**Kick-off: folding six-arm multirotor frame**

Survey and inspection crews drive to site with a large hexacopter that fills the van. We will sell them a folding frame, bare. They add motors, electronics and battery. We plan 300 a year. It is a middle-priced product, so cost counts, but not ahead of mass and stiffness.

**Flight**
- 1000 mm between opposite rotor axes, 18-inch propellers, at least 30 mm between tips.
- 40 N thrust per rotor. At that thrust a rotor may rise no more than 2 mm relative to its hinge.
- Take-off mass up to 9 kg; level landings at 3 g.
- Bare frame: 2000 g.
- The pilot must be able to tell the nose from a distance.

**Folding**
- The bare frame folds into a case 550 x 550 x 520 mm inside.
- Folding and opening are done by hand, without tools. An opened arm must lock without a second action.
- Wiring stays connected.

**What it must carry**
- Six motors, each with four M3 bolts on a circle between 24 and 38 mm.
- Six speed controllers, 60 x 30 x 15 mm, that need cooling air. Motor, propeller and controller weigh up to 0.25 kg per arm.
- Two 4.5 mm power leads and a thin signal lead to each arm.
- One battery, up to 190 x 120 x 85 mm and 3 kg, held at 3 g and changed in the field without tools.
- A flight controller and a power board, with M3 holes on 30.5 and 45 mm squares. The flight controller needs a cover.

**Environment**
- Outdoors, in sun and damp; landings on grass and gravel.

Processes and suppliers are open. Please come back with a layout, a full parts list and an honest check against each line above.

The designer's answer:

**What the numbers ask for**

Six rotors on a 1000 mm circle stand 500 mm apart. An 18-inch propeller is 457 mm across, so the tips clear by 43 mm if the rotors stand upright.

Thrust governs the hinge. The rotor sits 327 mm along the arm from the fold axis, so 40 N gives 13.1 N m upward. Weight works the other way and is far smaller: 0.25 kg at the tip plus the arm itself is about 1 N m, or 3 N m at 3 g. The strong direction and the weak one can therefore have different supports.

A level 3 g landing at 9 kg is 265 N, or 66 N per leg with four legs.

**Which way the arms fold**

Each arm reaches 367 mm beyond its pivot, which lies at radius 176.5 mm.

- Folded sideways along the hub's edge, the tips end about 318 mm from the centre. That is 636 mm across and misses the case.
- Folded up, over a gear just tall enough for the battery bay and 50 mm of grass, they stand about 550 mm above the floor. The case takes that only on its side, with no slack, and thrust would push the arms toward folding.
- Folded down, they hang beside the battery and the landing gear, and the frame stays 467 mm high.

I fold down by 93 degrees, from 6 degrees above level. This sets the gear's height: with the pivot 403 mm up, the hanging tips clear the floor by about 36 mm. The gear stays fixed, so there is nothing more to unfold.

**A hub of two plates**

A single 4 mm laminate plate would take each arm's moment in bending: 13,100 / (33 x 4² / 6) = 149 MPa across a 33 mm ear, too much for the laminate. Two 2 mm plates with 43 mm between them turn it into a push and a pull of 13.1 / 0.045 = 290 N. The lower plate then sees about 7 MPa at its outer screws. The hinge brackets and eight turned posts space the plates, and 1 mm walls close the sides.

The plates are routed phenolic laminate. Carbon plate would be about six times as stiff, but our router is not equipped for it, so it would have to be bought ready cut. I accept softer plates here, since I still estimate the rotors' rise at under 2 mm, and the check shows what that costs.

**Carbon where it bends**

The arm is a 25 x 1 mm carbon tube with 209.6 mm free between its collars and the rotor 74.5 mm beyond. With I = 5438 mm⁴ and E = 70 GPa:

sag = 40 x (209.6³/3 + 74.5 x 209.6² + 74.5² x 209.6) / (70,000 x 5438) = 0.79 mm.

Stress at the socket is 40 x 284 x 12.5 / 5438 = 26 MPa. An aluminium tube of the same size is as stiff but weighs 55 g against 32 g, or 140 g more over six arms.

Struts (20 x 1) and skids (16 x 1) are carbon too. All three are stock tube, which the supplier cuts to length; he also drills the arms and struts. At 300 frames a year we need no carbon workshop.

**Thrust on a stop, weight on a latch**

If a latch carried thrust, it would have to hold over a kilonewton and still release under a finger. Instead, a flat on each lug of the arm's fork bears on a solid bulkhead in the bracket, about 12 mm above the pivot. The force there is 13.1 / 0.012 = 1.1 kN.

The 5 mm pivot pin takes the same force, shared by two lugs. Bending is 545 N x 5.1 mm over a 12 mm³ section, about 230 MPa, well within quenched and tempered 42CrMo4. Flanged bronze bushes, 4 mm long, see 545 / (5 x 4) = 27 MPa.

The latch holds only the arm's weight: 3 N m / 10.5 mm, about 300 N at 3 g. A screwed sleeve would also hold, but it needs a second action. A sprung hook with a ramped nose locks itself as the arm rises. Its flank is an arc about its own pivot, so load cannot lift it. The catch pin has a waist 0.35 mm off centre; a screwdriver turns it to take up scatter and wear, and a set screw locks it.

**Leads through the fold**

The leads run inside the tube, leave the socket over a countersunk lip, pass under the pivot and enter the hub through a tunnel 20 mm wide and 14.5 mm high. The 6 mm lever leaves 7 mm on each side for a 4.5 mm lead. Windows in the lower plate pass the battery leads.

**A box under each motor**

The motor mount is one milled piece: tube collar, 2 mm motor deck and a box 24 mm deep inside for the controller. Side slots and a routed grille let air through. Two mounts are anodised red and mark the nose.

**Legs that also hold the battery**

The struts lean out 18.5 degrees, which puts each skid 123 mm outboard of the strut's root. Without any brace, the root moment is 66 x 0.123 = 8.1 N m, and the strut sees 8100 x 10 / 2701 = 30 MPa. The battery shelf is clamped to all four struts, so it also ties them together.

Strapping the battery straight under the hub would leave the user holding 3 kg up against it while threading straps. A tray carries it instead. It slides out forwards in two acetal guides, and two sprung ring pins lock it to the shelf. The bay is 135 mm wide between the guides and 95 mm high. The tray runs 7.5 mm above the shelf, which leaves room for the pins' threaded bodies. Tray and shelf are carbon plate, 2 and 1.2 mm thick, for laminate would let the loaded tray sag onto the shelf.

An acetal stop fills the height between each guide and the hub, screwed to the front upright. The two stops leave 135 mm between them, so the 142 mm tray can enter only by its grooves.

**How the pieces are made**

At 300 a year, milling and routing from stock avoid most tooling. Fittings are 6061-T6, anodised, which also separates them from the carbon in the damp. The latch lever is harder 7075-T6. The cover is moulded in ASA, which stands sunlight; its mould needs no slides. The rubber feet are moulded in EPDM. The tray and the shelf come ready cut from the carbon plate's supplier. Screws, dowels, bushes, ring pins and press nuts are bought.

**Assembly and service**

Posts, leg sockets and uprights go on the lower plate first, then the tray stops on the two front uprights. Complete hinges follow, then walls and the top plate, then the shelf. With the frame on its back, the struts stand loose while each skid is passed through its two tees and lines them up; only then are the clamps tightened. Arms, tray and cover come last. An arm tube comes out by its collar screws and pegs, with the hinge left in place.

**Check against the brief**

- Rotor spacing and tip clearance: met, 1000 mm at the motor seats. The arms' 6 degrees of rise lean the rotors inward, which leaves about 39 mm between tips, against 30, for propellers 40 mm above their seats.
- Rotor rise under 2 mm: to be tested. The tube gives 0.79 mm; I estimate up to 1.3 mm with the hub.
- Bare mass 2000 g: missed. I estimate 2330 g. The tubes are only about 396 g of it; the metal fittings are the place to save. Motor mounts, hinge brackets, arm sockets and tees must together lose 330 g plus whatever the buffers below add; how has to be worked out against rotor rise.
- Folded size: met, 499 x 496 x 467 mm in 550 x 550 x 520.
- Folding without tools, self-locking, wiring connected: met by the layout; lead life to be tested. Arms must be lowered by hand, for a fitted arm left to fall could bring the pivot pin to yield. Protection against such a fall is missed. Rubber buffers that reach out from under the shelf must catch the tubes, well below their pivots. The fall brings 1 N m x (sin 6° + sin 87°) = 1.1 J. The rubber's stroke for that has to be worked out, with how far short of its metal stop the arm then rests and how the thin shelf takes the push. Drop tests must then show that the pin stays straight and the tube whole.
- Motor bolts and room for the controllers: met. The slots take circles of 24 to 38 mm, and the box, 36.8 mm wide between its bosses and 24 deep, takes 60 x 30 x 15 mm; the controllers' cooling is to be tested.
- Board patterns and cover: met, 3.2 mm holes on 30.5 and 45 mm squares. Both patterns share one centre, so the flight controller sits below the power board.
- Battery size and tool-free change: met, 215 x 135 x 95 mm for 190 x 120 x 85. The tray comes out only with the two front arms open. A tray laid on top of the guides would not lock, so the stop above each guide, reaching up to the hub, bars that way in.
- Battery at 3 g: to be tested, and the weakest point. I estimate that in laminate the tray's edge would sag about 8 mm under a limp load and so touch the shelf, 7.5 mm below. In carbon plate of the same thickness it sags about 8 / 6 = 1.3 mm. The shelf's own margin near the guide screws would be thin in laminate; for carbon it has still to be worked out.
- Landing at 3 g: to be tested, on grass and gravel too. The struts have ample strength. The skids' feet stand 178 mm beyond the tees, which gives 66 x 178 x 8 / 1331 = 71 MPa; woven carbon takes several hundred. How much of the 8.1 N m the shelf leaves to the 2 mm laminate at the leg sockets has to be worked out first.
- Nose marking: two red mounts, to be tested at flying distance.
- Sun and damp: to be tested, above all at the laminate's cut edges. The blackened steel screws and springs would rust, and must be coated or stainless.
- Cost: not costed; fittings, carbon and mould must be priced before release.

The soft plates also leave the frame with low natural frequencies, so propellers must be balanced. That alone is not enough: 40 N / 1.3 mm with 0.25 kg at the tip gives about 56 Hz, or 3350 rpm, near which 18-inch propellers may hover. The frequencies have to be worked out against the rotors' speeds, and the hub plates stiffened if they meet.

The model that follows does not have the buffers yet. The frame cannot be released before they are in it, and before they, the tray, the shelf and the stops have been tested. Its weight holds it up too, unless you can accept a heavier frame.

design.py (build123d, millimetres) builds the pieces and their assembly, and ends with product, the parts list, where each made piece names the folder of its shop programs. Its other words: bodies: what moves as one, the first standing still; joins: how the copies of a body hold; joints: a tree, each at 0 in the pose drawn; after: joints that move first; holds_by: the pair that keeps a setting, or hand, or load; stops: copies that meet at the end of a range; springs: their two ends; order: each copy with the way it comes from, and how far; show: about six seconds of the product at work; comes_out: pulls right out; carries: the load of its use; yearly: how many are made in a year; spec: the ratings, loads, sizes and flows of such a product. Part 1 of 2:

FILE: design.py
"""Folding six-arm carbon fibre multirotor frame of 1000 mm, sold without motors or electronics."""
from math import asin, atan2, cos, degrees, hypot, pi, radians, sin, tan

from build123d import *


# Arms, struts and skids are stock tube of 3K twill carbon fibre in epoxy, roll-wrapped 0/90/0 (E 70 GPa along it) and ground to h8.
# The shop cuts no carbon, so the tube's supplier saws and cross-drills it and seals the cut edges.
# Tray and shelf are 3K twill plate, 0/90, which the plate's supplier cuts to our drawings and seals likewise.
CARBON, CARBON_DENSITY = "carbon fibre epoxy", 1.55  # g/cm3
LAMINATE = "phenolic laminate"
ALLOY = "aluminium 6061-T6"
PIN_STEEL = "alloy steel 42CrMo4"  # bar that comes quenched and tempered, 30 HRC

# Screws: clearance hole, tap drill and pitch by thread. Those in metal are set with medium threadlocker
M3, M25 = 3, 2.5
CLEAR = {M3: 3.2, M25: 2.7}
CORE = {M3: 2.5, M25: 2.05}
PITCH = {M3: 0.5, M25: 0.45}
RUN_OUT = 1.5  # drilled below a blind thread
CARBIDE_TIP, JIG_TIP = 140, 118  # drill points on the machines and in the drill jig
LEAD = 0.4  # chamfer on bores and bright edges

# Hub
WHEELBASE, ARMS = 1000, 6
HUB_TOP, WALL_H = 430, 43
TOP_T, LOWER_T, WALL_T = 2, 2, 1
FLOOR_Z = HUB_TOP - TOP_T - WALL_H
BELLY_Z = FLOOR_Z - LOWER_T
APOTHEM, EAR_W, EAR_BLEND = 141, 33, 10
TOP_EAR_R, LOWER_EAR_R = 174, 164
WALL_R, WALL_L = 137.5, 120.8
TAB_X, TAB_W, TAB_SLOT = 37, 8, (12, 1.2)
TOP_SLOT, LOWER_SLOT, LEVER_SLOT_W = (147, 160), (143.5, 161.5), 7
HATCH, HATCH_CORNER = 165, 30  # opening under the cover
PLUG_Y, PLUG_SIZE = -100, (15, 7)
MAST_Y, MAST_PITCH = 119, 18
AERIAL_X, AERIAL_D = 111, 5
SPARE_D, SPARE_HOLES = 2, [(95, 0), (113, 17), (120, 14)]
BOARD_PITCHES = (30.5, 45)  # flight controller and power board
BELLY_WINDOW, SPOKE_W, BELLY_ROUND = (37, 89), 10, 6  # radii of the windows that pass the battery leads
POST_D, POST_THREAD = 5, 7

# Cover
COVER_W, COVER_CORNER, COVER_WALL, COVER_DRAFT = 178, 33, 1.2, 1.5
COVER_EAVES, COVER_H, COVER_FLAT, COVER_ROUND = 23, 37, 88, 3
RIM_OUT, RIM_H = 1.2, 3
COVER_SCREW, COVER_EAR, COVER_HOLE = (94, 57), 9, 3.6
NOTCH_W, NOTCH_H = 6.5, 7.5
ARROW_Y, ARROW_R = -71, 9
PRESS_NUT_HOLE = 4.2

# Hinge, from the fold axis: x outward, z up
PIVOT_R, PIVOT_H = 176.5, 18
PIVOT_Z = FLOOR_Z + PIVOT_H
RAISE, FOLD = 6, 93
BRACKET_W, GAP = 32, 20
BRACKET_BACK, BRACKET_HEAD, BRACKET_STEP = -50, -3, 16.5
BRACKET_FOOT, BRACKET_TOP = LOWER_EAR_R - PIVOT_R, WALL_H - PIVOT_H
NOSE, NOSE_ROUND, WINDOW_ROUND, POCKET_ROUND = 6.5, 7, 2.1, 4.1
SCREW_Y, TOP_SCREWS, FOOT_SCREWS = 13, (-6.5, -26.5, -46.5), (-16.5, -46.5)
BRACKET_THREAD = 6
FRONT_WINDOW = (-23.5, 12, -10, 23)
REAR_WINDOWS = [(-42.5, -12.5, -35, 22), (-42.5, 12, -30, 22), (-42.5, -12.5, -21, 1)]
PAD = (-35, 3, -26, 12)  # bosses that centre the lever
RECESS, RECESS_DEPTH = (-8.5, -27.5, 16), 4.5  # lightens the cheeks behind the walls: from z, to x and z
SEAT_X, SEAT_TOP = -39.5, -12.5  # bridge under the spring
# Under thrust the fork bears on the front of a bulkhead between the cheeks; the lever lies in its slot
BULKHEAD, BULKHEAD_SLOT, BULKHEAD_ROOT = (-12, 2, -7, 18), 10, 0.5
SILL_FRONT, SILL_TOP, SILL_W = -8.5, -12.5, 15  # bridge under the wires, with a saddle for the hanging arm
PIN_D, PIN_PLAY, PIN_THREAD = 5, 0.03, 4.3
PIN_L, PIN_HEAD, PIN_DIMPLE = BRACKET_W - 0.1, (6, 1), 2  # a little short, so that its screw clamps it to the cheeks
BUSH_D, BUSH_L, BUSH_FLANGE, BUSH_SEAT = 7, 4, (9, 1), (9.5, 0.5)  # the flanges take the side thrust
LEVER_PIN_D, LEVER_PIN_L, TIGHT = 4, 16, 0.02

# Catch pin. The hook holds its waist, which is eccentric: a screwdriver through the cheek's hole turns it until the hook
# only just drops behind it with the arm lifted. That takes up scatter and wear to the throw either way; a set screw locks it.
CATCH_H, SIGHT_D, CATCH_WAIST = 10.5, 3.2, 3.6
CATCH_D, CATCH_PLAY, CATCH_THROW, CATCH_SLOT = 4.5, 0.02, 0.35, (1, 1)
CATCH_L, WAIST_L = GAP - 0.4, 11  # the cheeks locate its ends, so that the screwdriver cannot push a journal under the hook
SET_SCREW_L = 4

# Latch lever, from its pin. The hook's flank is an arc about that pin, so no load can lift it, and lifting the arm frees it.
# Flank and ramp carry a dry PTFE film
LEVER_X, LEVER_Z, LEVER_SWING = -30.5, 7, 13
LEVER_T, HOOK_T, HOOK_FROM, LEVER_PLAY = 6, 9.5, 25.5, 0.2
GRIP_X, GRIP_Z, GRIP_W, GRIP_R, GRIP_CURL = 10.5, 25, 3.6, 14, 52
TAIL_X, TAIL_Z, TAIL_W, TAIL_R, TAIL_CURL = 6.5, -24, 4, 15, 55
HOOK_BITE, HOOK_PLAY, HOOK_ROOF, HOOK_LEAD = 2.6, 0.01, 0.4, (0.3, 0.6)
HOOK_NOSE, HOOK_TOP, HOOK_NECK = (35.7, 4.2), 9.8, (20, 24.5, 28.2)
HUB_LOW, BEAM, HEEL, HEEL_X, LEVER_ROUND = -3.7, (-1.5, 4.5), -3, -18, 1.3
SPIGOT_W, SPIGOT_T, SPIGOT_L = 2, 2.4, 3.5
REST_Z = LEVER_Z + BEAM[0]  # shut, the lever lies in the bulkhead; pulled, its tail meets the sill
SILL_BACK = LEVER_X + Vector(TAIL_X - TAIL_R, TAIL_Z).rotate(Axis.Z, LEVER_SWING).X + TAIL_R + TAIL_W / 2
SPRING_X, SPRING_D, SPRING_WIRE, SPRING_COILS, SPRING_FREE = -44.5, 7, 0.9, 7, 23
SPRING_POCKET, SPRING_Z = 7.5, -15.5
SPRING_L = LEVER_Z + HEEL - SPRING_Z

# Tube collars
TUBE_WALL, COLLAR_WALL, BORE_PLAY = 1, 1.5, 0.05  # for tubes that come ground outside
SLIT, LUG_HALF, LUG_ROOT, LUG_EDGE, LUG_ROUND = 1.5, 5, 1.6, 2.9, 2.5
PEG_HOLE, END_PLAY = CLEAR[M25], 0.5  # pegs set the wheelbase; the play takes up a sawn tube's length

# Arm, from the fold axis: x along the tube
ARM_D, ARM_L, ARM_UP = 25, 270, 3
COLLAR_R = ARM_D / 2 + COLLAR_WALL
SOCKET_FACE, SOCKET_END, SOCKET_PEG, SOCKET_SLIT = 7, 43, 22.5, 27
TUBE_X = 15.5  # the barrel is solid this far, where it falls on the saddle
SOCKET_LUG_X, SOCKET_PINCH_X, SOCKET_PINCH_R = 29.5, (33, 39.5), 16.4
FORK_W, FORK_GAP, FORK_R = 18.8, 10.4, 6
FORK_SLOPE, FORK_ROOT = 28, 1.5  # the lugs deepen into the barrel's wall and have round roots
# The buyer's two 12 AWG leads and signal lead leave the tube over the throat's countersunk lip, pass under the pivot
# and between bulkhead and sill, and enter the hub on either side of the lever
WIRE_WAY, THROAT_X, THROAT_SINK = (ARM_UP - ARM_D / 2 + TUBE_WALL, 13.5), 10, (10, 1)

# Motor mount, from the rotor axis and the tube's axis
DECK_Z, DECK_T, BOX_LOW, BOX_WALL, BOX_ROUND = 14.5, 2, -11.5, 1, 3.2
MOTOR_X = (WHEELBASE / 2 - PIVOT_R + (ARM_UP + DECK_Z) * sin(radians(RAISE))) / cos(radians(RAISE))
BOX_BACK, BOX_NOSE, BOX_NOSE_R = 40, 39.5, 29
BOSSES, BOSS_R, GRILLE_THREAD = [(-31.5, 21.4), (27, 24)], 3, 6
COLLAR_END, COLLAR_BAND, COLLAR_BLEND, COLLAR_ROOT, MOUNT_SLIT = -74.5, 14.3, 4.2, 3, -44
MOUNT_FLOOR, MOUNT_WAY = TUBE_X + ARM_L + END_PLAY - MOTOR_X, 21
MOUNT_PEG, MOUNT_PINCH_X, MOUNT_PINCH_Y, MOUNT_RIB, SPOT_D = -68, (-68, -53), 15.5, (-7.5, 3.5), 5.2
CHEVRON_X, CHEVRON_PITCH, CHEVRON_LEG, CHEVRON_W = -59.5, 7.5, (4, 5), 1.5
SHAFT_HOLE, MOTOR_SLOT, MOTOR_SLOT_W = 15.5, (12, 19), 3.2  # M3 motor bolts on circles of 24 to 38
FAN_FROM, FAN_W, FAN_R, FAN_ANGLE, FAN_ROUND = 19, 9, 35, 38, 4.2
VENT_X, VENT_W, VENT_Z, VENT_PITCH, VENTS = (-22, 21), 2, 1.5, 4.7, 4
GRILLE_T, GRILLE_SLOT, GRILLE_RINGS, GRILLE_INNER, GRILLE_SPOKE = 0.8, 2.6, 4, 3.8, 1.4
GRILLE_BARS, GRILLE_PITCH, GRILLE_REACH = 7, 4.7, (22.5, 33.5)

# Landing gear; along a strut, z points up its axis and x outward
STRUT_D, STRUT_X, STRUT_Y, LEAN = 20, 112, 55, 18.5
LEG_R = STRUT_D / 2 + COLLAR_WALL
SKID_D, SKID_L = 16, 490
FOOT_D, FOOT_RIB, FOOT_WAIST, FOOT_L, FOOT_END, FOOT_TIGHT = 28, 25.5, 22, 31, 3, 0.6
FOOT_STEPS = (5.5, 10, 20, 24.5)
LEG_L = (BELLY_Z - FOOT_D / 2) / cos(radians(LEAN))
LEG_MOUTH, LEG_FLOOR, LEG_SLIT, LEG_CORE = -28, -6.5, -10, 17
LEG_LUG_Z, LEG_PINCH_Z, LEG_PINCH_R = -15, (-24.75, -18.25), 14
FLANGE_X, FLANGE_Y, FLANGE_Z, FLANGE_W, FLANGE_T, FLANGE_SPOT = -1, 15, -4.5, 10, 3, 6.2
TEE_H, TEE_FLOOR, TEE_RECESS = 36, 18, 13.5
# The tee's halves hinge under the skid and close five times as far at the strut. The skid's seat is snug and the strut's
# is wide, so the pinch screw grips the skid first; the cross bolt then draws the halves onto the strut
TEE_SKID_PLAY, TEE_STRUT_PLAY = 0.02, 0.2
TEE_BOLT, TEE_PINCH, TEE_SEAT, TEE_FLAT, TEE_SPOT = 28, 10.5, 9, 11, 6.8
STRUT_L = LEG_L + LEG_FLOOR - TEE_FLOOR

# Battery bay
BAY_W, BAY_H, HEAD_H = 135, 95, 3  # clear between the guides, and under the hub's screw heads
TRAY_Z, TRAY_T, TRAY_W, TRAY_Y = BELLY_Z - HEAD_H - BAY_H, 2, 142, (-111, 104)
TRAY_CORNER, TRAY_BEVEL = 2.5, 0.8  # the rear edge leads into the guides
STRAP_X, STRAP_ROWS, STRAP_PITCH, STRAP_SLOT = (8.5, 17, 33, 49, 64.5), 5, 42, (21, 3)
PULL_Y, PULL_SLOT = -102, (18, 4)
PLUNGER_AT, PLUNGER_EAR, PLUNGER_D, PLUNGER_PIN, PLUNGER_LIFT = (75, -104.5), 6.5, 6, 3, 4
PLUNGER_THREAD, LOCK_HOLE, PIN_THROUGH = 7.5, 3.5, 1  # the pins drop right through the shelf
UPRIGHT_L, UPRIGHT_W, UPRIGHT_T = 107.5, 13, 5
UPRIGHT_END, UPRIGHT_WEB, UPRIGHT_SLOT, UPRIGHT_EYE = 9, 7, 9, 3
UPRIGHT_PITCH, UPRIGHT_THREAD = 8, 5.5
SIDE_UPRIGHT, REAR_UPRIGHT = (78, 51), (30, TRAY_Y[1] + UPRIGHT_T / 2)
SHELF_Z, SHELF_T, SHELF_SIZE, SHELF_ROUND = BELLY_Z - UPRIGHT_L, 1.2, (268, 232), 30
SHELF_SPARE, SHELF_SPARE_PITCH, SHELF_SPARE_D = (79, 88), (12, 7), 2.5
GUIDE_L, GUIDE_W, GUIDE_H, GUIDE_PLAY = 144, 7, 12, 0.3
GUIDE_PITCH, GUIDE_THREAD, GUIDE_ARCH = 46, 8.7, (36, 5.5, 5.5)  # screws, and the relief between them
MOUTH_RAMP, MOUTH_FLARE, MOUTH_LAND = 20, 8, 0.25  # the groove opens down to the shelf and up through its lip
GROOVE_Z = TRAY_Z - TRAY_T - SHELF_Z
STOP_T, STOP_END, STOP_PLAY = SIDE_UPRIGHT[0] - (UPRIGHT_T + BAY_W) / 2, 6, 0.2  # from the front uprights in to the guides' inner faces
CLAMP_H, CLAMP_SCREW_X, CLAMP_PINCH_Y, CLAMP_GAP, CLAMP_ROUND, TONGUE_W, TONGUE_L = 8, 123, 14.5, 1, 3, 8, 29
CLAMP_DOWN = (BELLY_Z - SHELF_Z + SHELF_T + CLAMP_H / 2) / cos(radians(LEAN))
CLAMP_REACH = STRUT_X + CLAMP_DOWN * sin(radians(LEAN)) - CLAMP_SCREW_X

BASE = (Align.CENTER, Align.CENTER, Align.MIN)
HANG = (Align.CENTER, Align.CENTER, Align.MAX)
LEVEL = Plane.XY.rotated((0, LEAN, 0))  # the level plane, in a strut's own axes


def both(x, y):
    return [(x, y), (-x, y)]


def four(x, y):
    return sorted({(x, y), (-x, y), (x, -y), (-x, -y)})


def facing(point, way):
    """A place whose z axis points out of the work, toward a screw's head."""
    return Plane(point, z_dir=way).location


def middle(x0, y0, x1, y1):
    return (x0 + x1) / 2, (y0 + y1) / 2


def corners(drawing, inner):
    """The inner or the outer corners of a sketch that is being drawn."""
    face, steps = drawing.faces()[0], range(1, 360, 8)
    solid = lambda v: sum(face.is_inside(Vector(v) + Vector(0.05, 0).rotate(Axis.Z, a)) for a in steps) / len(steps)
    return [v for v in face.vertices() if (solid(v) > 0.53 if inner else solid(v) < 0.47)]


def tapped(d, depth, tip=CARBIDE_TIP):
    """The room of a blind thread that goes down from z = 0, with its pilot hole."""
    r, end = CORE[d] / 2, -depth - RUN_OUT
    with BuildPart(mode=Mode.PRIVATE) as room:
        with BuildSketch(Plane.XZ):
            Polygon((0, 0), (0, end - r / tan(radians(tip / 2))), (r, end), (r, -depth), (d / 2, -depth), (d / 2, 0), align=None)
        revolve(axis=Axis.Z)
    return room.part


def bore(d, depth, play=BORE_PLAY):
    """The room of a tube's seat that goes down from z = 0, with its lead-in."""
    r = (d + play) / 2
    with BuildPart(mode=Mode.PRIVATE) as room:
        with BuildSketch(Plane.XZ):
            Polygon((0, 0), (0, -depth), (r, -depth), (r, -LEAD), (r + LEAD, 0), align=None)
        revolve(axis=Axis.Z)
    return room.part


def pinch_hole(half=LUG_HALF):
    """The room of an M2.5 pinch screw whose head lies on z = 0: clear as far as the slit, tapped beyond."""
    with BuildPart(mode=Mode.PRIVATE) as room:
        Cylinder(CLEAR[M25] / 2, half, align=HANG)
        Cylinder(M25 / 2, 4 * half, align=HANG)
    return room.part


def lugged_collar(radius, screw_r):
    """Section of a collar with a pinch lug on +x."""
    with BuildSketch(mode=Mode.PRIVATE) as section:
        Circle(radius)
        Rectangle(screw_r + LUG_EDGE, 2 * LUG_HALF, align=(Align.MIN, Align.CENTER))
        fillet(corners(section, inner=True), LUG_ROOT)
        fillet(section.vertices().group_by(Axis.X)[-1], 1)
    return section.sketch


def lug_corners(screw_r, length):
    """What is cut from a pinch lug on +x, between z = 0 and its length, to round it about its screws."""
    with BuildPart(mode=Mode.PRIVATE) as waste:
        with BuildSketch(Plane.XZ):
            with Locations((screw_r + LUG_EDGE, length / 2)):
                Rectangle(LUG_ROUND, length, align=(Align.MAX, Align.CENTER))
                RectangleRounded(4 * LUG_ROUND, length, LUG_ROUND, align=(Align.MAX, Align.CENTER), mode=Mode.SUBTRACT)
        extrude(amount=LUG_HALF + 1, both=True)
    return waste.part


# Places that several pieces share
STRUTS = [(1, 1), (1, -1), (-1, 1), (-1, -1)]  # side, then fore or aft
POSTS = [(side * STRUT_X, end * STRUT_Y + off) for side, end in STRUTS for off in (-FLANGE_Y, FLANGE_Y)]
UPRIGHTS = [Pos(p) * Rot(0, 0, 90) for p in four(*SIDE_UPRIGHT)] + [Pos(p) for p in both(*REAR_UPRIGHT)]
UPRIGHT_HOLES = [tuple((u * Pos(s * UPRIGHT_PITCH / 2, 0)).position)[:2] for u in UPRIGHTS for s in (-1, 1)]
GUIDE_HOLES = [p for n in (-1, 0, 1) for p in both((BAY_W + GUIDE_W) / 2, n * GUIDE_PITCH)]


def hub_outline(ear_r, screws, slot):
    """A hub plate's hexagon with its ears, hinge screws, lever slots, wall slots and post holes."""
    with BuildSketch(mode=Mode.PRIVATE) as plan:
        RegularPolygon(APOTHEM, ARMS, major_radius=False)
        with PolarLocations(ear_r / 2, ARMS):
            Rectangle(ear_r, EAR_W)
        roots, tips = plan.vertices().group_by(SortBy.DISTANCE, tol_digits=2)
        fillet(roots, EAR_BLEND)
        fillet([v for v in plan.vertices() if hypot(v.X, v.Y) > ear_r], 1.5)
        with PolarLocations(PIVOT_R, ARMS):
            with Locations([(x, y) for x in screws for y in (-SCREW_Y, SCREW_Y)]):
                Circle(CLEAR[M3] / 2, mode=Mode.SUBTRACT)
        with PolarLocations(sum(slot) / 2, ARMS):
            RectangleRounded(slot[1] - slot[0], LEVER_SLOT_W, 1.3, mode=Mode.SUBTRACT)
        with PolarLocations(WALL_R, ARMS, start_angle=180 / ARMS):
            with Locations((0, -TAB_X), (0, TAB_X)):
                SlotOverall(*TAB_SLOT, rotation=90, mode=Mode.SUBTRACT)
        with Locations(POSTS):
            Circle(CLEAR[M3] / 2, mode=Mode.SUBTRACT)
    return plan.sketch


def make_top_plate():
    with BuildPart() as plate:
        with BuildSketch():
            add(hub_outline(TOP_EAR_R, TOP_SCREWS, TOP_SLOT))
            add(octagon(HATCH, HATCH_CORNER, 15), mode=Mode.SUBTRACT)
            with Locations((0, PLUG_Y)):
                RectangleRounded(*PLUG_SIZE, 1.3, mode=Mode.SUBTRACT)
        extrude(amount=TOP_T)
        with Locations(four(*COVER_SCREW)):
            Hole(PRESS_NUT_HOLE / 2)
        with Locations(UPRIGHT_HOLES[-4:]):  # a key reaches the rear stops' screws through these
            Hole(PRESS_NUT_HOLE / 2)
        with Locations(both(AERIAL_X, 0)):
            Hole(AERIAL_D / 2)
        with Locations([p for hole in SPARE_HOLES for p in four(*hole)]):
            Hole(SPARE_D / 2)
        with Locations((0, -MAST_Y), (0, MAST_Y)):
            Hole(SPARE_D / 2)
            with GridLocations(MAST_PITCH, MAST_PITCH, 2, 2):
                Hole(SPARE_D / 2)
    return plate.part


def make_lower_plate():
    with BuildPart() as plate:
        with BuildSketch(mode=Mode.PRIVATE) as windows:
            Circle(BELLY_WINDOW[1])
            Circle(BELLY_WINDOW[0], mode=Mode.SUBTRACT)
            with PolarLocations(0, ARMS, start_angle=180 / ARMS):
                Rectangle(APOTHEM, SPOKE_W, align=(Align.MIN, Align.CENTER), mode=Mode.SUBTRACT)
            fillet([v for v in windows.vertices() if abs(v.Y) > 1], BELLY_ROUND)
        with BuildSketch():
            add(hub_outline(LOWER_EAR_R, FOOT_SCREWS, LOWER_SLOT))
            add(windows.sketch, mode=Mode.SUBTRACT)
        extrude(amount=LOWER_T)
        with Locations(UPRIGHT_HOLES):
            Hole(CLEAR[M25] / 2)
        for pitch in BOARD_PITCHES:
            with GridLocations(pitch, pitch, 2, 2):
                Hole(CLEAR[M3] / 2)
    return plate.part


def make_side_wall():
    with BuildPart() as wall:
        with BuildSketch() as face:
            Rectangle(WALL_L, WALL_H, align=(Align.CENTER, Align.MIN))
            with Locations(both(TAB_X, -LOWER_T)):
                Rectangle(TAB_W, LOWER_T + WALL_H + TOP_T, align=(Align.CENTER, Align.MIN))
            fillet(corners(face, inner=True), 0.8)
            tips = face.vertices().group_by(Axis.Y)
            chamfer(tips[0] + tips[-1], LEAD)
        extrude(amount=WALL_T)
    return wall.part


def make_post():
    with BuildPart() as post:
        Cylinder(POST_D / 2, WALL_H, align=BASE)
        chamfer(post.edges().filter_by(GeomType.CIRCLE), 0.3)
        with Locations(Pos(0, 0, WALL_H), Rot(180, 0, 0)):
            add(tapped(M3, POST_THREAD), mode=Mode.SUBTRACT)
    return post.part


def octagon(width, corner, radius=0):
    with BuildSketch(mode=Mode.PRIVATE) as plan:
        Rectangle(width, width)
        chamfer(plan.vertices(), corner)
        if radius:
            fillet(plan.vertices(), radius)
    return plan.sketch


ROOF_SLOPE = (COVER_H - COVER_EAVES) / ((COVER_W - COVER_FLAT) / 2)


def cover_dome(inset=0.0):
    """Eight walls under a hipped roof; with an inset, the room inside them."""
    top = COVER_H - inset
    flat = COVER_FLAT - 2 * inset * (hypot(1, ROOF_SLOPE) - 1) / ROOF_SLOPE
    with BuildPart(mode=Mode.PRIVATE) as dome:
        with BuildSketch():
            Rectangle(flat + 2 * top / ROOF_SLOPE, flat + 2 * top / ROOF_SLOPE)
        with BuildSketch(Plane.XY.offset(top)):
            Rectangle(flat, flat)
        loft()
        with BuildSketch():
            add(octagon(COVER_W - 2 * inset, COVER_CORNER - 2 * inset * (1 - tan(radians(22.5))) / 2))
        extrude(amount=COVER_H + 1, taper=COVER_DRAFT, mode=Mode.INTERSECT)
        fillet([e for e in dome.edges() if e.center().Z > 1], COVER_ROUND - inset)
    return dome.part


def cover_skin():
    """The cover's outside: dome, rim with four ears, and the arrow that points to the nose."""
    with BuildPart(mode=Mode.PRIVATE) as skin:
        add(cover_dome())
        with BuildSketch() as rim:
            add(octagon(COVER_W + 2 * RIM_OUT, COVER_CORNER + RIM_OUT / 2))
            with Locations((0, -COVER_SCREW[1]), (0, COVER_SCREW[1])):
                SlotCenterToCenter(2 * COVER_SCREW[0], COVER_EAR)
            fillet(corners(rim, inner=True), 3)
            fillet(corners(rim, inner=False), COVER_ROUND + RIM_OUT)
        extrude(amount=RIM_H)
        fillet(skin.faces().filter_by(Plane.XY).filter_by_position(Axis.Z, RIM_H - 0.1, RIM_H + 0.1)[0].inner_wires()[0].edges(), COVER_WALL / 2)
        roof = Plane((0, ARROW_Y, COVER_H + (ARROW_Y + COVER_FLAT / 2) * ROOF_SLOPE), x_dir=(1, 0, 0), z_dir=(0, -ROOF_SLOPE, 1))
        with BuildSketch(roof):
            RegularPolygon(ARROW_R, 3, rotation=-90)
        extrude(amount=-0.25, taper=30, mode=Mode.SUBTRACT)
    return skin.part


def cover_notch():
    """The cable notch in the front wall; its sides lean 3 degrees."""
    with BuildSketch(Plane.XZ.offset(COVER_W / 2), mode=Mode.PRIVATE) as notch:
        Trapezoid(NOTCH_W + 0.4, NOTCH_H, 87, align=(Align.CENTER, Align.MIN))
        fillet(notch.vertices().group_by(Axis.Y)[-1], 3)
    return notch.sketch


def make_cover():
    with BuildPart() as cover:
        add(cover_skin())
        add(cover_dome(COVER_WALL), mode=Mode.SUBTRACT)
        extrude(cover_notch(), amount=2 * COVER_WALL, both=True, mode=Mode.SUBTRACT)
        with Locations(four(*COVER_SCREW)):  # wide enough for the moulding's shrinkage
            Hole(COVER_HOLE / 2)
    return cover.part


def bracket_outline():
    """A cheek. The socket's end face stands just clear of its nose when the arm is open, and of the nose's underside when it hangs."""
    lift, hang = radians(RAISE), radians(FOLD - RAISE)
    front = lambda z: (NOSE - z * sin(lift)) / cos(lift)
    under = lambda x: (x * cos(hang) - NOSE) / sin(hang)
    chin = Vector(NOSE / cos(radians(FOLD / 2)), 0).rotate(Axis.Z, RAISE - FOLD / 2)
    with BuildSketch(mode=Mode.PRIVATE) as cheek:
        Polygon((BRACKET_BACK, -PIVOT_H), (BRACKET_FOOT, -PIVOT_H), (BRACKET_FOOT, under(BRACKET_FOOT)), (chin.X, chin.Y),
                (front(BRACKET_STEP), BRACKET_STEP), (BRACKET_HEAD, BRACKET_STEP), (BRACKET_HEAD, BRACKET_TOP), (BRACKET_BACK, BRACKET_TOP), align=None)
        fillet(cheek.vertices().sort_by(Axis.X)[-1], NOSE_ROUND)
        fillet(cheek.vertices().sort_by_distance((NOSE, BRACKET_STEP))[0], 1.5)
        fillet(corners(cheek, inner=True), WINDOW_ROUND)
    return cheek.sketch


def bracket_windows():
    with BuildSketch(mode=Mode.PRIVATE) as windows:
        for x0, z0, x1, z1 in [FRONT_WINDOW, *REAR_WINDOWS]:
            with Locations(middle(x0, z0, x1, z1)):
                Rectangle(x1 - x0, z1 - z0)
        fillet(windows.vertices(), WINDOW_ROUND)
    return windows.sketch


def make_hinge_bracket():
    back, front, low, high = BRACKET_BACK - 10, NOSE + 10, -PIVOT_H, BRACKET_TOP
    pockets = [(back, BULKHEAD[3], front, high), (back, PAD[3], BULKHEAD[0], high), (back, SEAT_TOP, PAD[0], high),
               (PAD[2], BULKHEAD[1] - POCKET_ROUND - 1, BULKHEAD[0], high), (SEAT_X, low, SILL_BACK, PAD[1])]
    with BuildPart() as bracket:
        with BuildSketch(Plane.XZ):
            add(bracket_outline())
            add(bracket_windows(), mode=Mode.SUBTRACT)
        extrude(amount=BRACKET_W / 2, both=True)
        sides = bracket.faces().sort_by(Axis.Y)
        chamfer(sides[0].edges() + sides[-1].edges(), LEAD)
        with BuildSketch(Plane.XY.offset(low)):  # room for the fork, with a lead-in round each nose
            with Locations((BULKHEAD[2], 0)):
                RectangleRounded(2 * front, GAP, BULKHEAD_ROOT, align=(Align.MIN, Align.CENTER))
        extrude(amount=WALL_H, mode=Mode.SUBTRACT)
        noses = [e for e in bracket.edges() if abs(abs(e.center().Y) - GAP / 2) < 0.01 and e.center().X > BULKHEAD[2] + 1 and e.center().Z < high - 1]
        chamfer(noses, LEAD)
        for side in (-1, 1):
            with BuildSketch(Plane.XZ.offset(side * BRACKET_W / 2)):
                with Locations(middle(back, *RECESS)):
                    RectangleRounded(RECESS[1] - back, RECESS[2] - RECESS[0], WINDOW_ROUND)
            extrude(amount=-side * RECESS_DEPTH, mode=Mode.SUBTRACT)
        for x0, z0, x1, z1 in pockets:  # between the cheeks
            with BuildSketch(Plane.XY.offset(z0)):
                with Locations(middle(x0, 0, x1, 0)):
                    RectangleRounded(x1 - x0, GAP, POCKET_ROUND)
            extrude(amount=z1 - z0, mode=Mode.SUBTRACT)
        with Locations((SILL_FRONT, 0, low)):  # the sill's lip
            Box(SILL_FRONT - BRACKET_FOOT, SILL_W, SILL_TOP - low + 1, align=(Align.MAX, Align.CENTER, Align.MIN))
        with BuildSketch(Plane.YZ.offset(SILL_BACK - POCKET_ROUND - 1)):  # tunnel for the wires
            with Locations(middle(0, SILL_TOP, 0, BULKHEAD[1])):
                RectangleRounded(GAP, BULKHEAD[1] - SILL_TOP, POCKET_ROUND)
        extrude(amount=front - SILL_BACK, mode=Mode.SUBTRACT)
        with Locations(Rot(0, FOLD - RAISE, 0) * facing((SOCKET_FACE, 0, ARM_UP), (1, 0, 0))):  # saddle
            Cylinder(COLLAR_R, PIVOT_H, align=BASE, mode=Mode.SUBTRACT)
        with Locations((BULKHEAD[0], 0, REST_Z)):
            Box(2 * (BULKHEAD[2] - BULKHEAD[0]), BULKHEAD_SLOT, high, align=BASE, mode=Mode.SUBTRACT)
        with Locations((LEVER_X, 0, PAD[1])):
            Box(PAD[2] - PAD[0] + 2, LEVER_T + LEVER_PLAY, PAD[3] - PAD[1], align=BASE, mode=Mode.SUBTRACT)
        with Locations((SPRING_X, 0, SPRING_Z)):
            Cylinder(SPRING_POCKET / 2, SEAT_TOP - SPRING_Z, align=BASE, mode=Mode.SUBTRACT)
        with BuildSketch(Plane.XZ):
            Circle(PIN_D / 2)
            with Locations((0, CATCH_H)):
                Circle(SIGHT_D / 2)
            with Locations((LEVER_X, LEVER_Z)):
                Circle((LEVER_PIN_D - TIGHT) / 2)
        extrude(amount=BRACKET_W, both=True, mode=Mode.SUBTRACT)
        with Locations([(x, y, high) for x in TOP_SCREWS for y in (-SCREW_Y, SCREW_Y)]):
            add(tapped(M3, BRACKET_THREAD), mode=Mode.SUBTRACT)
        with Locations([Pos(x, y, low) * Rot(180, 0, 0) for x in FOOT_SCREWS for y in (-SCREW_Y, SCREW_Y)]):
            add(tapped(M3, BRACKET_THREAD), mode=Mode.SUBTRACT)
    return bracket.part


def make_pivot_pin():
    with BuildPart() as pin:
        Cylinder(PIN_HEAD[0] / 2, PIN_HEAD[1], align=BASE)
        Cylinder((PIN_D - PIN_PLAY) / 2, PIN_L, align=HANG)
        ends = pin.edges().filter_by(GeomType.CIRCLE).sort_by(Axis.Z)
        chamfer([ends[0], ends[-1]], 0.3)
        with Locations((0, 0, PIN_HEAD[1])):
            Cone(0, PIN_DIMPLE / 2, PIN_DIMPLE / 2, align=HANG, mode=Mode.SUBTRACT)
        with Locations(Pos(0, 0, -PIN_L) * Rot(180, 0, 0)):
            add(tapped(M25, PIN_THREAD), mode=Mode.SUBTRACT)
    return pin.part


def make_catch_pin():
    """Two journals on the z axis, and between them the waist, off centre toward +x."""
    with BuildPart() as pin:
        Cylinder((CATCH_D - CATCH_PLAY) / 2, CATCH_L)
        chamfer(pin.edges().sort_by(Axis.Z)[0], 0.3)
        Cylinder(CATCH_D, WAIST_L, mode=Mode.SUBTRACT)
        with Locations((CATCH_THROW, 0, 0)):
            Cylinder(CATCH_WAIST / 2, WAIST_L)
        with Locations((0, 0, CATCH_L / 2)):
            Box(2 * CATCH_D, *CATCH_SLOT, align=HANG, mode=Mode.SUBTRACT)
    return pin.part


def make_latch_lever():
    catch = Vector(-LEVER_X, CATCH_H + CATCH_THROW - LEVER_Z)  # the waist, in the middle of its adjustment
    reach = catch.length + CATCH_WAIST / 2 + HOOK_PLAY
    flank = lambda z: ((reach ** 2 - z ** 2) ** 0.5, z)
    touch, roof = catch.Y * reach / catch.length, catch.Y + CATCH_WAIST / 2 + HOOK_ROOF
    toe = flank(touch - HOOK_BITE)
    tip = (toe[0] + HOOK_LEAD[0], toe[1] - HOOK_LEAD[1])
    spigot_x = SPRING_X - LEVER_X
    with BuildPart() as lever:
        with BuildSketch(Plane.XZ) as side:
            with BuildLine():  # hook, beam and heel; the hook's nose is the ramp for the rising catch pin
                Polyline(toe, tip, (tip[0] + LEAD, tip[1]), HOOK_NOSE, (HOOK_NOSE[0] - 1.5, HOOK_TOP), (HOOK_FROM, HOOK_TOP), (HOOK_NECK[0], BEAM[1]),
                         (-4, BEAM[1]), (HEEL_X, 0), (HEEL_X, HEEL), (-6, HEEL), (-4, HUB_LOW), (TAIL_X, HUB_LOW), (TAIL_X, BEAM[0]),
                         (HOOK_NECK[1], BEAM[0]), (HOOK_NECK[2], roof), flank(roof))
                ThreePointArc(flank(roof), flank(touch), toe)
            make_face()
            with Locations((spigot_x, HEEL)):
                Rectangle(SPIGOT_W, SPIGOT_L, align=(Align.CENTER, Align.MAX))
            for x, z, width, radius, curl in ((GRIP_X, GRIP_Z, GRIP_W, GRIP_R, GRIP_CURL), (TAIL_X, TAIL_Z, TAIL_W, TAIL_R, -TAIL_CURL)):
                with Locations((x, z / 2)):
                    Rectangle(width, abs(z))
                with BuildLine(mode=Mode.PRIVATE) as bend:
                    CenterArc((x - radius, z), radius, 0, curl)
                SlotArc(bend.wire(), width)
            fillet(corners(side, inner=True), LEVER_ROUND)
            Circle((LEVER_PIN_D + PIN_PLAY) / 2, mode=Mode.SUBTRACT)
        extrude(amount=HOOK_T / 2, both=True)
        for face in (Plane.XZ, Plane.XZ.rotated((180, 0, 0))):  # only the hook keeps the plate's thickness
            with BuildSketch(face.offset(LEVER_T / 2)):
                with Locations((HOOK_FROM, 0)):
                    Rectangle(60, 100, align=(Align.MAX, Align.CENTER))
            extrude(amount=HOOK_T, mode=Mode.SUBTRACT)
        with Locations([(spigot_x, s * (SPIGOT_T + HOOK_T) / 2, HEEL) for s in (-1, 1)]):
            Box(SPRING_D, HOOK_T, 2 * SPIGOT_L, align=HANG, mode=Mode.SUBTRACT)
    return lever.part


def make_latch_spring():
    """The room that the coil takes when fitted."""
    with BuildPart() as spring:
        Cylinder(SPRING_D / 2, SPRING_L, align=BASE)
        Hole(SPRING_D / 2 - SPRING_WIRE)
    return spring.part


CATCH_AT = (CATCH_H * sin(radians(RAISE)), CATCH_H * cos(radians(RAISE)))
SET_SCREW_Y = (FORK_W + FORK_GAP) / 4
THROAT_AT = (THROAT_X, 0, WIRE_WAY[0] + THROAT_SINK[0] / 2 - THROAT_SINK[1])
SOCKET_PINCHES = [((x, LUG_HALF, ARM_UP - SOCKET_PINCH_R), (0, 1, 0)) for x in SOCKET_PINCH_X]


def fork_outline():
    """A lug and the barrel from the side. The facet above the pivot lies flat on the bulkhead when the arm is open."""
    top, bottom = ARM_UP + COLLAR_R + 1, ARM_UP - COLLAR_R - 2 * POCKET_ROUND
    lift, slope = radians(RAISE), radians(FORK_SLOPE)
    under = lambda x: (x, -(FORK_R + x * sin(slope)) / cos(slope))
    facet = [(-FORK_R, (-FORK_R * cos(lift) - BULKHEAD[2]) / sin(lift)), ((BULKHEAD[2] + top * sin(lift)) / cos(lift), top)]
    with BuildSketch(mode=Mode.PRIVATE) as side:
        Polygon(under(-FORK_R), under(SOCKET_FACE), (SOCKET_FACE, bottom), (SOCKET_END, bottom), (SOCKET_END, top), *facet[::-1], align=None)
        fillet(side.vertices().sort_by_distance(under(-FORK_R))[0], FORK_R)
        fillet(corners(side, inner=True), POCKET_ROUND)
    return side.sketch


def make_arm_socket():
    across = Plane((0, 0, ARM_UP), x_dir=(0, 0, -1), z_dir=(1, 0, 0))
    with BuildPart(mode=Mode.PRIVATE) as throat:  # open at the barrel's underside, so that the leads bend widely when the arm hangs
        with BuildSketch(Plane.YZ):
            with Locations((0, WIRE_WAY[1])):
                RectangleRounded(FORK_GAP, 3 * COLLAR_R, POCKET_ROUND, align=(Align.CENTER, Align.MAX))
        extrude(amount=THROAT_X)
        fillet(throat.faces().sort_by(Axis.X)[-1].edges(), FORK_ROOT)
    with BuildPart() as socket:
        with BuildSketch(across):  # barrel
            Circle(COLLAR_R)
        extrude(amount=SOCKET_END, both=True)
        with BuildSketch(Plane.XZ):  # fork
            add(fork_outline())
        extrude(amount=COLLAR_R + 1, both=True, mode=Mode.INTERSECT)
        with BuildSketch():
            with Locations([(SOCKET_FACE, y) for y in (-(FORK_W + FORK_GAP) / 2, 0, (FORK_W + FORK_GAP) / 2)]):
                RectangleRounded(3 * SOCKET_FACE, FORK_GAP, FORK_ROOT, align=(Align.MAX, Align.CENTER))
        extrude(amount=2 * COLLAR_R, both=True, mode=Mode.SUBTRACT)
        with BuildSketch(across.offset(SOCKET_LUG_X)):
            add(lugged_collar(COLLAR_R, SOCKET_PINCH_R))
        extrude(amount=SOCKET_END - SOCKET_LUG_X)
        chamfer(socket.faces().sort_by(Axis.X)[-1].edges(), LEAD)
        with Locations(across.offset(SOCKET_LUG_X)):
            add(lug_corners(SOCKET_PINCH_R, SOCKET_END - SOCKET_LUG_X), mode=Mode.SUBTRACT)
        with Locations(across.offset(SOCKET_END)):
            add(bore(ARM_D, SOCKET_END - TUBE_X), mode=Mode.SUBTRACT)
        add(throat.part, mode=Mode.SUBTRACT)
        with BuildSketch(Plane.YZ):  # way for the wires
            with Locations((0, sum(WIRE_WAY) / 2)):
                RectangleRounded(FORK_GAP, WIRE_WAY[1] - WIRE_WAY[0], POCKET_ROUND)
        extrude(amount=TUBE_X, mode=Mode.SUBTRACT)
        with Locations(facing(THROAT_AT, (-1, 0, 0))):
            Cone(0, THROAT_SINK[0] / 2, THROAT_SINK[0] / 2, align=HANG, mode=Mode.SUBTRACT)
            Cylinder(THROAT_SINK[0] / 2, THROAT_X, align=BASE, mode=Mode.SUBTRACT)
        with BuildSketch(Plane.XY.offset(ARM_UP)):
            SlotCenterPoint((SOCKET_END, 0), (SOCKET_SLIT, 0), SLIT)
        extrude(amount=-2 * COLLAR_R, mode=Mode.SUBTRACT)
        with BuildSketch(Plane.XZ):
            Circle((BUSH_D - TIGHT) / 2)
            with Locations(CATCH_AT):
                Circle(CATCH_D / 2)
        extrude(amount=FORK_W, both=True, mode=Mode.SUBTRACT)
        with Locations([facing((0, s * FORK_W / 2, 0), (0, s, 0)) for s in (-1, 1)]):  # seats of the bushes' flanges
            Cylinder(BUSH_SEAT[0] / 2, BUSH_SEAT[1], align=HANG, mode=Mode.SUBTRACT)
        with Locations(facing((CATCH_AT[0], SET_SCREW_Y, CATCH_AT[1]), (-1, 0, 0))):
            Cylinder(M25 / 2, 2 * FORK_R, align=BASE, mode=Mode.SUBTRACT)
        with Locations([facing(*p) for p in SOCKET_PINCHES]):
            add(pinch_hole(), mode=Mode.SUBTRACT)
        with Locations((SOCKET_PEG, 0, 0)):
            Hole(M25 / 2)
    return socket.part


def tube(d, length, holes=()):
    with BuildPart(mode=Mode.PRIVATE) as piece:
        with BuildSketch(Plane.YZ):
            Circle(d / 2)
            Circle(d / 2 - TUBE_WALL, mode=Mode.SUBTRACT)
        extrude(amount=length)
        for x in holes:
            with Locations((x, 0, 0)):
                Hole(PEG_HOLE / 2)
    return piece.part


ARM_HOLES = (SOCKET_PEG - TUBE_X, MOTOR_X + MOUNT_PEG - TUBE_X)
STRUT_HOLES = (TEE_BOLT - TEE_FLOOR,)


def make_arm_tube():
    return tube(ARM_D, ARM_L, ARM_HOLES)


def make_strut():
    return tube(STRUT_D, STRUT_L, STRUT_HOLES)


def make_skid():
    return tube(SKID_D, SKID_L)


GRILLE_SCREWS = [(x, s * y) for x, y in BOSSES for s in (-1, 1)]
MOUNT_PINCHES = [(x, s * MOUNT_PINCH_Y, MOUNT_RIB[1]) for x in MOUNT_PINCH_X for s in (-1, 1)]
BOX_RUN = Vector(BOSSES[1]) - Vector(BOSSES[0])
BOX_TAPER = atan2(BOX_RUN.Y, BOX_RUN.X) + asin(BOSS_R / BOX_RUN.length)  # a side runs from the rear boss's centre and touches the front boss


def box_side(x):
    """Half the width of the motor box at x."""
    return BOSSES[0][1] + (x - BOSSES[0][0]) * tan(BOX_TAPER)


def box_plan(inset=0.0):
    """The tapered motor box between its two round ends, without the bosses."""
    shoulder = BOSSES[1][0] - BOSS_R * sin(BOX_TAPER)
    with BuildSketch(mode=Mode.PRIVATE) as plan:
        Circle(BOX_BACK - inset)
        with Locations((shoulder - inset, 0)):
            Rectangle(2 * BOX_BACK, 2 * BOX_BACK, align=(Align.MIN, Align.CENTER), mode=Mode.SUBTRACT)
        with Locations((BOX_NOSE - BOX_NOSE_R, 0)):
            Circle(BOX_NOSE_R - inset)
        Polygon(*[(x, s * (box_side(x) - inset)) for x, s in ((-BOX_BACK, -1), (BOX_BACK, -1), (BOX_BACK, 1), (-BOX_BACK, 1))], align=None, mode=Mode.INTERSECT)
    return plan.sketch


def box_outline(collar):
    with BuildSketch(mode=Mode.PRIVATE) as plan:
        add(box_plan())
        with Locations(GRILLE_SCREWS):
            Circle(BOSS_R)
        if collar:
            with Locations((COLLAR_END, 0)):
                Rectangle(-COLLAR_END, 2 * COLLAR_BAND, align=(Align.MIN, Align.CENTER))
            with Locations([p[:2] for p in MOUNT_PINCHES]):
                Circle(LUG_EDGE)
        fillet(corners(plan, inner=True), BOX_ROUND)
    return plan.sketch

def make_motor_mount():
    across = Plane((-BOX_BACK, 0, 0), x_dir=(0, 1, 0), z_dir=(-1, 0, 0))
    collar_l = -COLLAR_END - BOX_BACK
    with BuildSketch(mode=Mode.PRIVATE) as section:  # round collar with a rib on each side
        Circle(COLLAR_R)
        with Locations((0, -sum(MOUNT_RIB) / 2)):
            Rectangle(2 * (MOUNT_PINCH_Y + LUG_EDGE + 1), MOUNT_RIB[1] - MOUNT_RIB[0])
        fillet(corners(section, inner=True), COLLAR_BLEND)
        fillet(corners(section, inner=False), 1)
    with BuildPart(mode=Mode.PRIVATE) as around:  # the room round the collar, which blends into the box
        with BuildSketch(across):
            Rectangle(2 * BOX_BACK, 2 * BOX_BACK)
            add(section.sketch, mode=Mode.SUBTRACT)
        extrude(amount=collar_l)
        fillet(around.faces().sort_by(Axis.X)[-1].inner_wires()[0].edges(), COLLAR_ROOT)
    with BuildPart() as mount:
        with BuildSketch(Plane.XY.offset(-COLLAR_R)):
            add(box_outline(collar=True))
        extrude(amount=COLLAR_R + DECK_Z)
        with Locations((-BOX_BACK, 0, BOX_LOW)):
            Box(3 * BOX_BACK, 2 * BOX_BACK, COLLAR_R, align=(Align.MIN, Align.CENTER, Align.MAX), mode=Mode.SUBTRACT)
        add(around.part, mode=Mode.SUBTRACT)
        with BuildSketch(across) as below:  # the blend ends at the box's rim, for below it no wall stands behind it
            with Locations((0, -BOX_LOW)):
                Rectangle(2 * BOX_BACK, COLLAR_R, align=(Align.CENTER, Align.MIN))
            Circle(COLLAR_R, mode=Mode.SUBTRACT)
            fillet(below.vertices().sort_by_distance((0, 0))[:2], COLLAR_BLEND)
        extrude(amount=COLLAR_ROOT, mode=Mode.SUBTRACT)
        with BuildSketch(Plane.XY.offset(BOX_LOW)) as room:  # room for the speed controller
            add(box_plan(BOX_WALL))
            with Locations(GRILLE_SCREWS):
                Circle(BOSS_R, mode=Mode.SUBTRACT)
            fillet(corners(room, inner=False), BOX_ROUND)
        extrude(amount=DECK_Z - DECK_T - BOX_LOW, mode=Mode.SUBTRACT)
        with Locations(across.offset(collar_l)):
            add(bore(ARM_D, MOUNT_FLOOR - COLLAR_END), mode=Mode.SUBTRACT)
            Cylinder(MOUNT_WAY / 2, collar_l + 5, align=HANG, mode=Mode.SUBTRACT)
        with BuildSketch(mode=Mode.PRIVATE) as fan:
            spread = FAN_W / 2 + FAN_R * tan(radians(FAN_ANGLE))
            Polygon((FAN_FROM, FAN_W / 2), (FAN_FROM, -FAN_W / 2), (FAN_FROM + FAN_R, -spread), (FAN_FROM + FAN_R, spread), align=None)
            Circle(FAN_R, mode=Mode.INTERSECT)
            fillet(corners(fan, inner=False), FAN_ROUND)
        with BuildSketch(Plane.XY.offset(DECK_Z)):  # motor face
            Circle(SHAFT_HOLE / 2)
            with PolarLocations(sum(MOTOR_SLOT) / 2, 4, start_angle=45):
                SlotCenterToCenter(MOTOR_SLOT[1] - MOTOR_SLOT[0], MOTOR_SLOT_W)
            with PolarLocations(0, 2):
                add(fan.sketch)
        extrude(amount=-DECK_T, mode=Mode.SUBTRACT)
        with BuildSketch():  # chevrons
            for n in range(3):
                apex = Vector(CHEVRON_X + n * CHEVRON_PITCH, 0)
                for s in (-1, 1):
                    half = Vector(-CHEVRON_LEG[0], s * CHEVRON_LEG[1]) / 2
                    SlotCenterPoint(apex + half, apex, CHEVRON_W)
        extrude(amount=DECK_Z, both=True, mode=Mode.SUBTRACT)
        with BuildSketch(Plane.XZ):  # side vents and the collar's slits
            with Locations((sum(VENT_X) / 2, VENT_Z)):
                with GridLocations(0, VENT_PITCH, 1, VENTS):
                    SlotOverall(VENT_X[1] - VENT_X[0], VENT_W)
            with Locations((MOUNT_SLIT, 0)):
                Rectangle(collar_l, SLIT, align=(Align.MAX, Align.CENTER))
        extrude(amount=BOX_BACK, both=True, mode=Mode.SUBTRACT)
        with Locations(MOUNT_PINCHES):
            add(pinch_hole(MOUNT_RIB[1]), mode=Mode.SUBTRACT)
            Cylinder(SPOT_D / 2, COLLAR_R, align=BASE, mode=Mode.SUBTRACT)
        with Locations((MOUNT_PEG, 0, 0)):
            Hole(M25 / 2)
        with Locations([Pos(x, y, BOX_LOW) * Rot(180, 0, 0) for x, y in GRILLE_SCREWS]):
            add(tapped(M25, GRILLE_THREAD), mode=Mode.SUBTRACT)
    return mount.part


def make_grille():
    with BuildPart() as grille:
        with BuildSketch():
            add(box_outline(collar=False))
            for n in range(GRILLE_RINGS):  # the spokes of neighbouring rings are staggered
                radius = GRILLE_INNER + n * GRILLE_PITCH
                spoke = degrees((GRILLE_SPOKE + GRILLE_SLOT) / 2 / radius)
                with BuildLine(mode=Mode.PRIVATE) as quarter:
                    CenterArc((0, 0), radius, spoke, 90 - 2 * spoke)
                with PolarLocations(0, 4, start_angle=45 * n):
                    SlotArc(quarter.wire(), GRILLE_SLOT, mode=Mode.SUBTRACT)
            for n in range(GRILLE_BARS):
                y = (n - GRILLE_BARS // 2) * GRILLE_PITCH
                near, far = ((r * r - y * y) ** 0.5 for r in GRILLE_REACH)
                with Locations(both((near + far) / 2, y)):
                    SlotCenterToCenter(far - near, GRILLE_SLOT, mode=Mode.SUBTRACT)
        extrude(amount=GRILLE_T)
        with Locations(GRILLE_SCREWS):
            Hole(CLEAR[M25] / 2)
    return grille.part


LEG_PINCHES = [((LEG_PINCH_R, LUG_HALF, z), (0, 1, 0)) for z in LEG_PINCH_Z]


def make_leg_socket():
    with BuildPart() as socket:
        with BuildSketch(Plane.XY.offset(LEG_MOUTH)):
            add(lugged_collar(LEG_R, LEG_PINCH_R))
        extrude(amount=LEG_LUG_Z - LEG_MOUTH)
        with Locations((0, 0, LEG_MOUTH)):
            add(lug_corners(LEG_PINCH_R, LEG_LUG_Z - LEG_MOUTH), mode=Mode.SUBTRACT)
            Cylinder(LEG_R, FLANGE_Z - LEG_MOUTH, align=BASE)
        with BuildSketch(Plane.XY.offset(FLANGE_Z)) as flange:
            Circle(LEG_R)
            with Locations((FLANGE_X, 0)):
                SlotCenterToCenter(2 * FLANGE_Y, FLANGE_W, rotation=90)
            fillet(corners(flange, inner=True), BOX_ROUND)
        extrude(amount=LEG_R)
        split(bisect_by=LEVEL, keep=Keep.BOTTOM)
        with Locations(facing((0, 0, LEG_MOUTH), (0, 0, -1))):
            add(bore(STRUT_D, LEG_FLOOR - LEG_MOUTH), mode=Mode.SUBTRACT)
        Hole(LEG_CORE / 2)
        with BuildSketch(Plane.YZ.offset(LEG_CORE / 2 + 1)):
            SlotCenterPoint((0, LEG_MOUTH), (0, LEG_SLIT), SLIT)
        extrude(amount=LEG_R, mode=Mode.SUBTRACT)
        with Locations([facing(*p) for p in LEG_PINCHES]):
            add(pinch_hole(), mode=Mode.SUBTRACT)
        with Locations(LEVEL.offset(-FLANGE_T)):
            with Locations((0, -FLANGE_Y), (0, FLANGE_Y)):
                Hole(CLEAR[M3] / 2)
                Cylinder(FLANGE_SPOT / 2, LEG_R, align=HANG, mode=Mode.SUBTRACT)
    return socket.part


CLAMP_PINCHES = [((LUG_HALF, s * CLAMP_PINCH_Y, 0), (1, 0, 0)) for s in (-1, 1)]


def clamp_section(tongue):
    """Half of the ring that holds the shelf to a strut, seen along the strut."""
    with BuildSketch(mode=Mode.PRIVATE) as section:
        Circle(LEG_R)
        RectangleRounded(2 * LUG_HALF, 2 * (CLAMP_PINCH_Y + LUG_EDGE), 1)
        if tongue:
            with Locations((-TONGUE_L / 2, 0)):
                SlotOverall(TONGUE_L, TONGUE_W)
        fillet(corners(section, inner=True), BOX_ROUND if tongue else LUG_ROOT)
        Circle((STRUT_D + BORE_PLAY) / 2, mode=Mode.SUBTRACT)
        side = -1 if tongue else 1
        with Locations((side * (CLAMP_GAP / 2 + TONGUE_L), 0)):
            Rectangle(2 * TONGUE_L, 2 * TONGUE_L, mode=Mode.INTERSECT)
    return section.sketch


def clamp_slab():
    """The level slice that both halves are cut from; its edges round their ears."""
    with BuildPart(mode=Mode.PRIVATE) as slab:
        with BuildSketch(Plane.YZ.rotated((0, LEAN, 0))):
            RectangleRounded(2 * (CLAMP_PINCH_Y + LUG_EDGE), CLAMP_H, CLAMP_ROUND)
        extrude(amount=2 * TONGUE_L, both=True)
    return slab.part


def make_shelf_clamp():
    with BuildPart() as clamp:
        extrude(clamp_section(tongue=True), amount=TONGUE_L, both=True)
        add(clamp_slab(), mode=Mode.INTERSECT)
        with Locations([facing(*p) for p in CLAMP_PINCHES]):
            Cylinder(M25 / 2, 3 * LUG_HALF, align=HANG, mode=Mode.SUBTRACT)
        with Locations(LEVEL.location * Pos(-CLAMP_REACH, 0, 0)):
            Hole(M3 / 2)
    return clamp.part


def make_clamp_cap():
    with BuildPart() as cap:
        extrude(clamp_section(tongue=False), amount=TONGUE_L, both=True)
        add(clamp_slab(), mode=Mode.INTERSECT)
        with Locations([facing(*p) for p in CLAMP_PINCHES]):
            Hole(CLEAR[M25] / 2)
    return cap.part


TEE_STRAP = SKID_D / 2 + COLLAR_WALL


def make_tee():
    with BuildPart() as tee:
        with BuildSketch(Plane.XZ) as side:  # the barrel ends in a strap round the skid
            with Locations((0, -TEE_STRAP)):
                Rectangle(2 * LEG_R + 1, TEE_STRAP + TEE_H, align=(Align.CENTER, Align.MIN))
            fillet(side.vertices().group_by(Axis.Y)[0], LEG_R)
        extrude(amount=LEG_R + 1, both=True)
        Cylinder(LEG_R, 3 * TEE_H, mode=Mode.INTERSECT)
        with Locations((0, 0, TEE_H)):
            add(bore(STRUT_D, TEE_H - TEE_FLOOR, TEE_STRUT_PLAY), mode=Mode.SUBTRACT)
            Cylinder(STRUT_D / 2 - TUBE_WALL, TEE_H - TEE_RECESS, align=HANG, mode=Mode.SUBTRACT)
        with Locations([facing((0, s * LEG_R, 0), (0, s, 0)) for s in (-1, 1)]):
            add(bore(SKID_D, LEG_R + 1, TEE_SKID_PLAY), mode=Mode.SUBTRACT)
        Box(SLIT, 3 * LEG_R, TEE_H, align=BASE, mode=Mode.SUBTRACT)
        with Locations([facing((s * TEE_FLAT, 0, TEE_BOLT), (s, 0, 0)) for s in (-1, 1)]):
            Hole(CLEAR[M25] / 2)
            Cylinder(TEE_SPOT / 2, LEG_R, align=BASE, mode=Mode.SUBTRACT)
        with Locations(facing((-TEE_SEAT, 0, TEE_PINCH), (-1, 0, 0))):
            add(pinch_hole(TEE_SEAT), mode=Mode.SUBTRACT)
            Cylinder(5 / 2, LEG_R, align=BASE, mode=Mode.SUBTRACT)
    return tee.part


def foot_skin():
    radii = [d / 2 for d in (FOOT_RIB, FOOT_WAIST, FOOT_D, FOOT_WAIST, FOOT_RIB)]
    steps = (0, *FOOT_STEPS, FOOT_L)
    with BuildPart(mode=Mode.PRIVATE) as skin:
        with BuildSketch(Plane.XZ) as half:
            Polygon((0, 0), *[(r, z) for n, r in enumerate(radii) for z in steps[n:n + 2]], (0, FOOT_L), align=None)
            fillet([v for v in half.vertices() if v.X > 1 and v.Y in (0, FOOT_L)], 2.5)
            fillet([v for v in half.vertices() if v.X > radii[1] + 1 and round(v.Y, 1) in FOOT_STEPS], 1.1)
            fillet(corners(half, inner=True), 0.5)
        revolve(axis=Axis.Z)
    return skin.part


def make_foot():
    with BuildPart() as foot:
        add(foot_skin())
        with Locations((0, 0, FOOT_END)):
            Cylinder((SKID_D - FOOT_TIGHT) / 2, FOOT_L, align=BASE, mode=Mode.SUBTRACT)
        chamfer(foot.edges().group_by(Axis.Z)[-1].sort_by(SortBy.RADIUS)[0], 0.8)
    return foot.part


def make_upright():
    slot = (UPRIGHT_L - UPRIGHT_WEB) / 2 - UPRIGHT_END
    with BuildPart() as upright:
        with BuildSketch(Plane.XZ):
            Rectangle(UPRIGHT_W, UPRIGHT_L)
            Circle(UPRIGHT_EYE / 2, mode=Mode.SUBTRACT)
            with GridLocations(0, slot + UPRIGHT_WEB, 1, 2):
                RectangleRounded(UPRIGHT_SLOT, slot, WINDOW_ROUND, mode=Mode.SUBTRACT)
        extrude(amount=UPRIGHT_T / 2, both=True)
        with Locations([facing((x, 0, s * UPRIGHT_L / 2), (0, 0, s)) for x, _ in both(UPRIGHT_PITCH / 2, 0) for s in (-1, 1)]):
            add(tapped(M25, UPRIGHT_THREAD, JIG_TIP), mode=Mode.SUBTRACT)
    return upright.part


def make_shelf():
    with BuildPart() as shelf:
        with BuildSketch():
            RectangleRounded(*SHELF_SIZE, SHELF_ROUND)
        extrude(amount=SHELF_T)
        with Locations(four(CLAMP_SCREW_X, STRUT_Y) + GUIDE_HOLES):
            Hole(CLEAR[M3] / 2)
        with Locations(both(*PLUNGER_AT)):
            Hole(LOCK_HOLE / 2)
        with Locations(four(*SHELF_SPARE)):
            with GridLocations(*SHELF_SPARE_PITCH, 2, 3):
                Hole(SHELF_SPARE_D / 2)
        with Locations(UPRIGHT_HOLES):
            Hole(CLEAR[M25] / 2)
    return shelf.part


GROOVE_DEPTH = (TRAY_W - BAY_W) / 2 + GUIDE_PLAY


def make_tray_guide():
    """Alike at both ends, so that one piece serves both sides."""
    end, roof, inner = GUIDE_L / 2, GROOVE_Z + TRAY_T + GUIDE_PLAY, Plane.YZ.offset(-GUIDE_W / 2)
    groove = [(end - MOUTH_RAMP, GROOVE_Z), (end, MOUTH_LAND), (end, GUIDE_H - MOUTH_LAND), (end - MOUTH_FLARE, roof)]
    with BuildPart() as guide:
        Box(GUIDE_W, GUIDE_L, GUIDE_H, align=BASE)
        with BuildSketch(inner):
            Polygon(*groove, *[(-y, z) for y, z in groove[::-1]], align=None)
        extrude(amount=GROOVE_DEPTH, mode=Mode.SUBTRACT)
        with BuildSketch(inner):
            with GridLocations(GUIDE_PITCH, 0, 2, 1):
                RectangleRounded(GUIDE_ARCH[0], 2 * GUIDE_ARCH[1], WINDOW_ROUND)
        extrude(amount=GUIDE_ARCH[2], mode=Mode.SUBTRACT)
        with Locations([Pos(0, n * GUIDE_PITCH, 0) * Rot(180, 0, 0) for n in (-1, 0, 1)]):
            add(tapped(M3, GUIDE_THREAD, JIG_TIP), mode=Mode.SUBTRACT)
    return guide.part


def make_tray_stop():
    """Bars the way in above a guide. Its back lies on an upright, with the screw at the origin; guide and hub keep it from turning."""
    low, high = GUIDE_H + STOP_PLAY - UPRIGHT_L / 2, UPRIGHT_L / 2 - STOP_PLAY
    with BuildPart() as stop:
        with BuildSketch(Plane.YZ):
            with Locations(middle(0, low, 0, high)):
                Rectangle(UPRIGHT_W, high - low)
            for z0, z1 in ((low + STOP_END, -UPRIGHT_WEB / 2), (UPRIGHT_WEB / 2, high - STOP_END)):
                with Locations(middle(0, z0, 0, z1)):
                    RectangleRounded(UPRIGHT_SLOT, z1 - z0, WINDOW_ROUND, mode=Mode.SUBTRACT)
            Circle(M25 / 2, mode=Mode.SUBTRACT)
        extrude(amount=-STOP_T)
    return stop.part


def make_tray():
    with BuildPart() as tray:
        with BuildSketch() as plan:
            with Locations((0, sum(TRAY_Y) / 2)):
                Rectangle(TRAY_W, TRAY_Y[1] - TRAY_Y[0])
            chamfer(plan.vertices().group_by(Axis.Y)[-1], TRAY_CORNER)
            with Locations((0, PLUNGER_AT[1])):
                SlotCenterToCenter(2 * PLUNGER_AT[0], 2 * PLUNGER_EAR)
            fillet(corners(plan, inner=True), 3)
            with Locations([p for x in STRAP_X for p in both(x, 0)]):
                with GridLocations(0, STRAP_PITCH, 1, STRAP_ROWS):
                    SlotOverall(*STRAP_SLOT, rotation=90, mode=Mode.SUBTRACT)
            with Locations((0, PULL_Y)):
                SlotOverall(*PULL_SLOT, mode=Mode.SUBTRACT)
        extrude(amount=TRAY_T)
        chamfer([e for e in tray.edges().group_by(Axis.Z)[0] if e.center().Y > TRAY_Y[1] - TRAY_CORNER], TRAY_BEVEL)
        with Locations(both(*PLUNGER_AT)):
            Hole((PLUNGER_D + 0.2) / 2)
    return tray.part
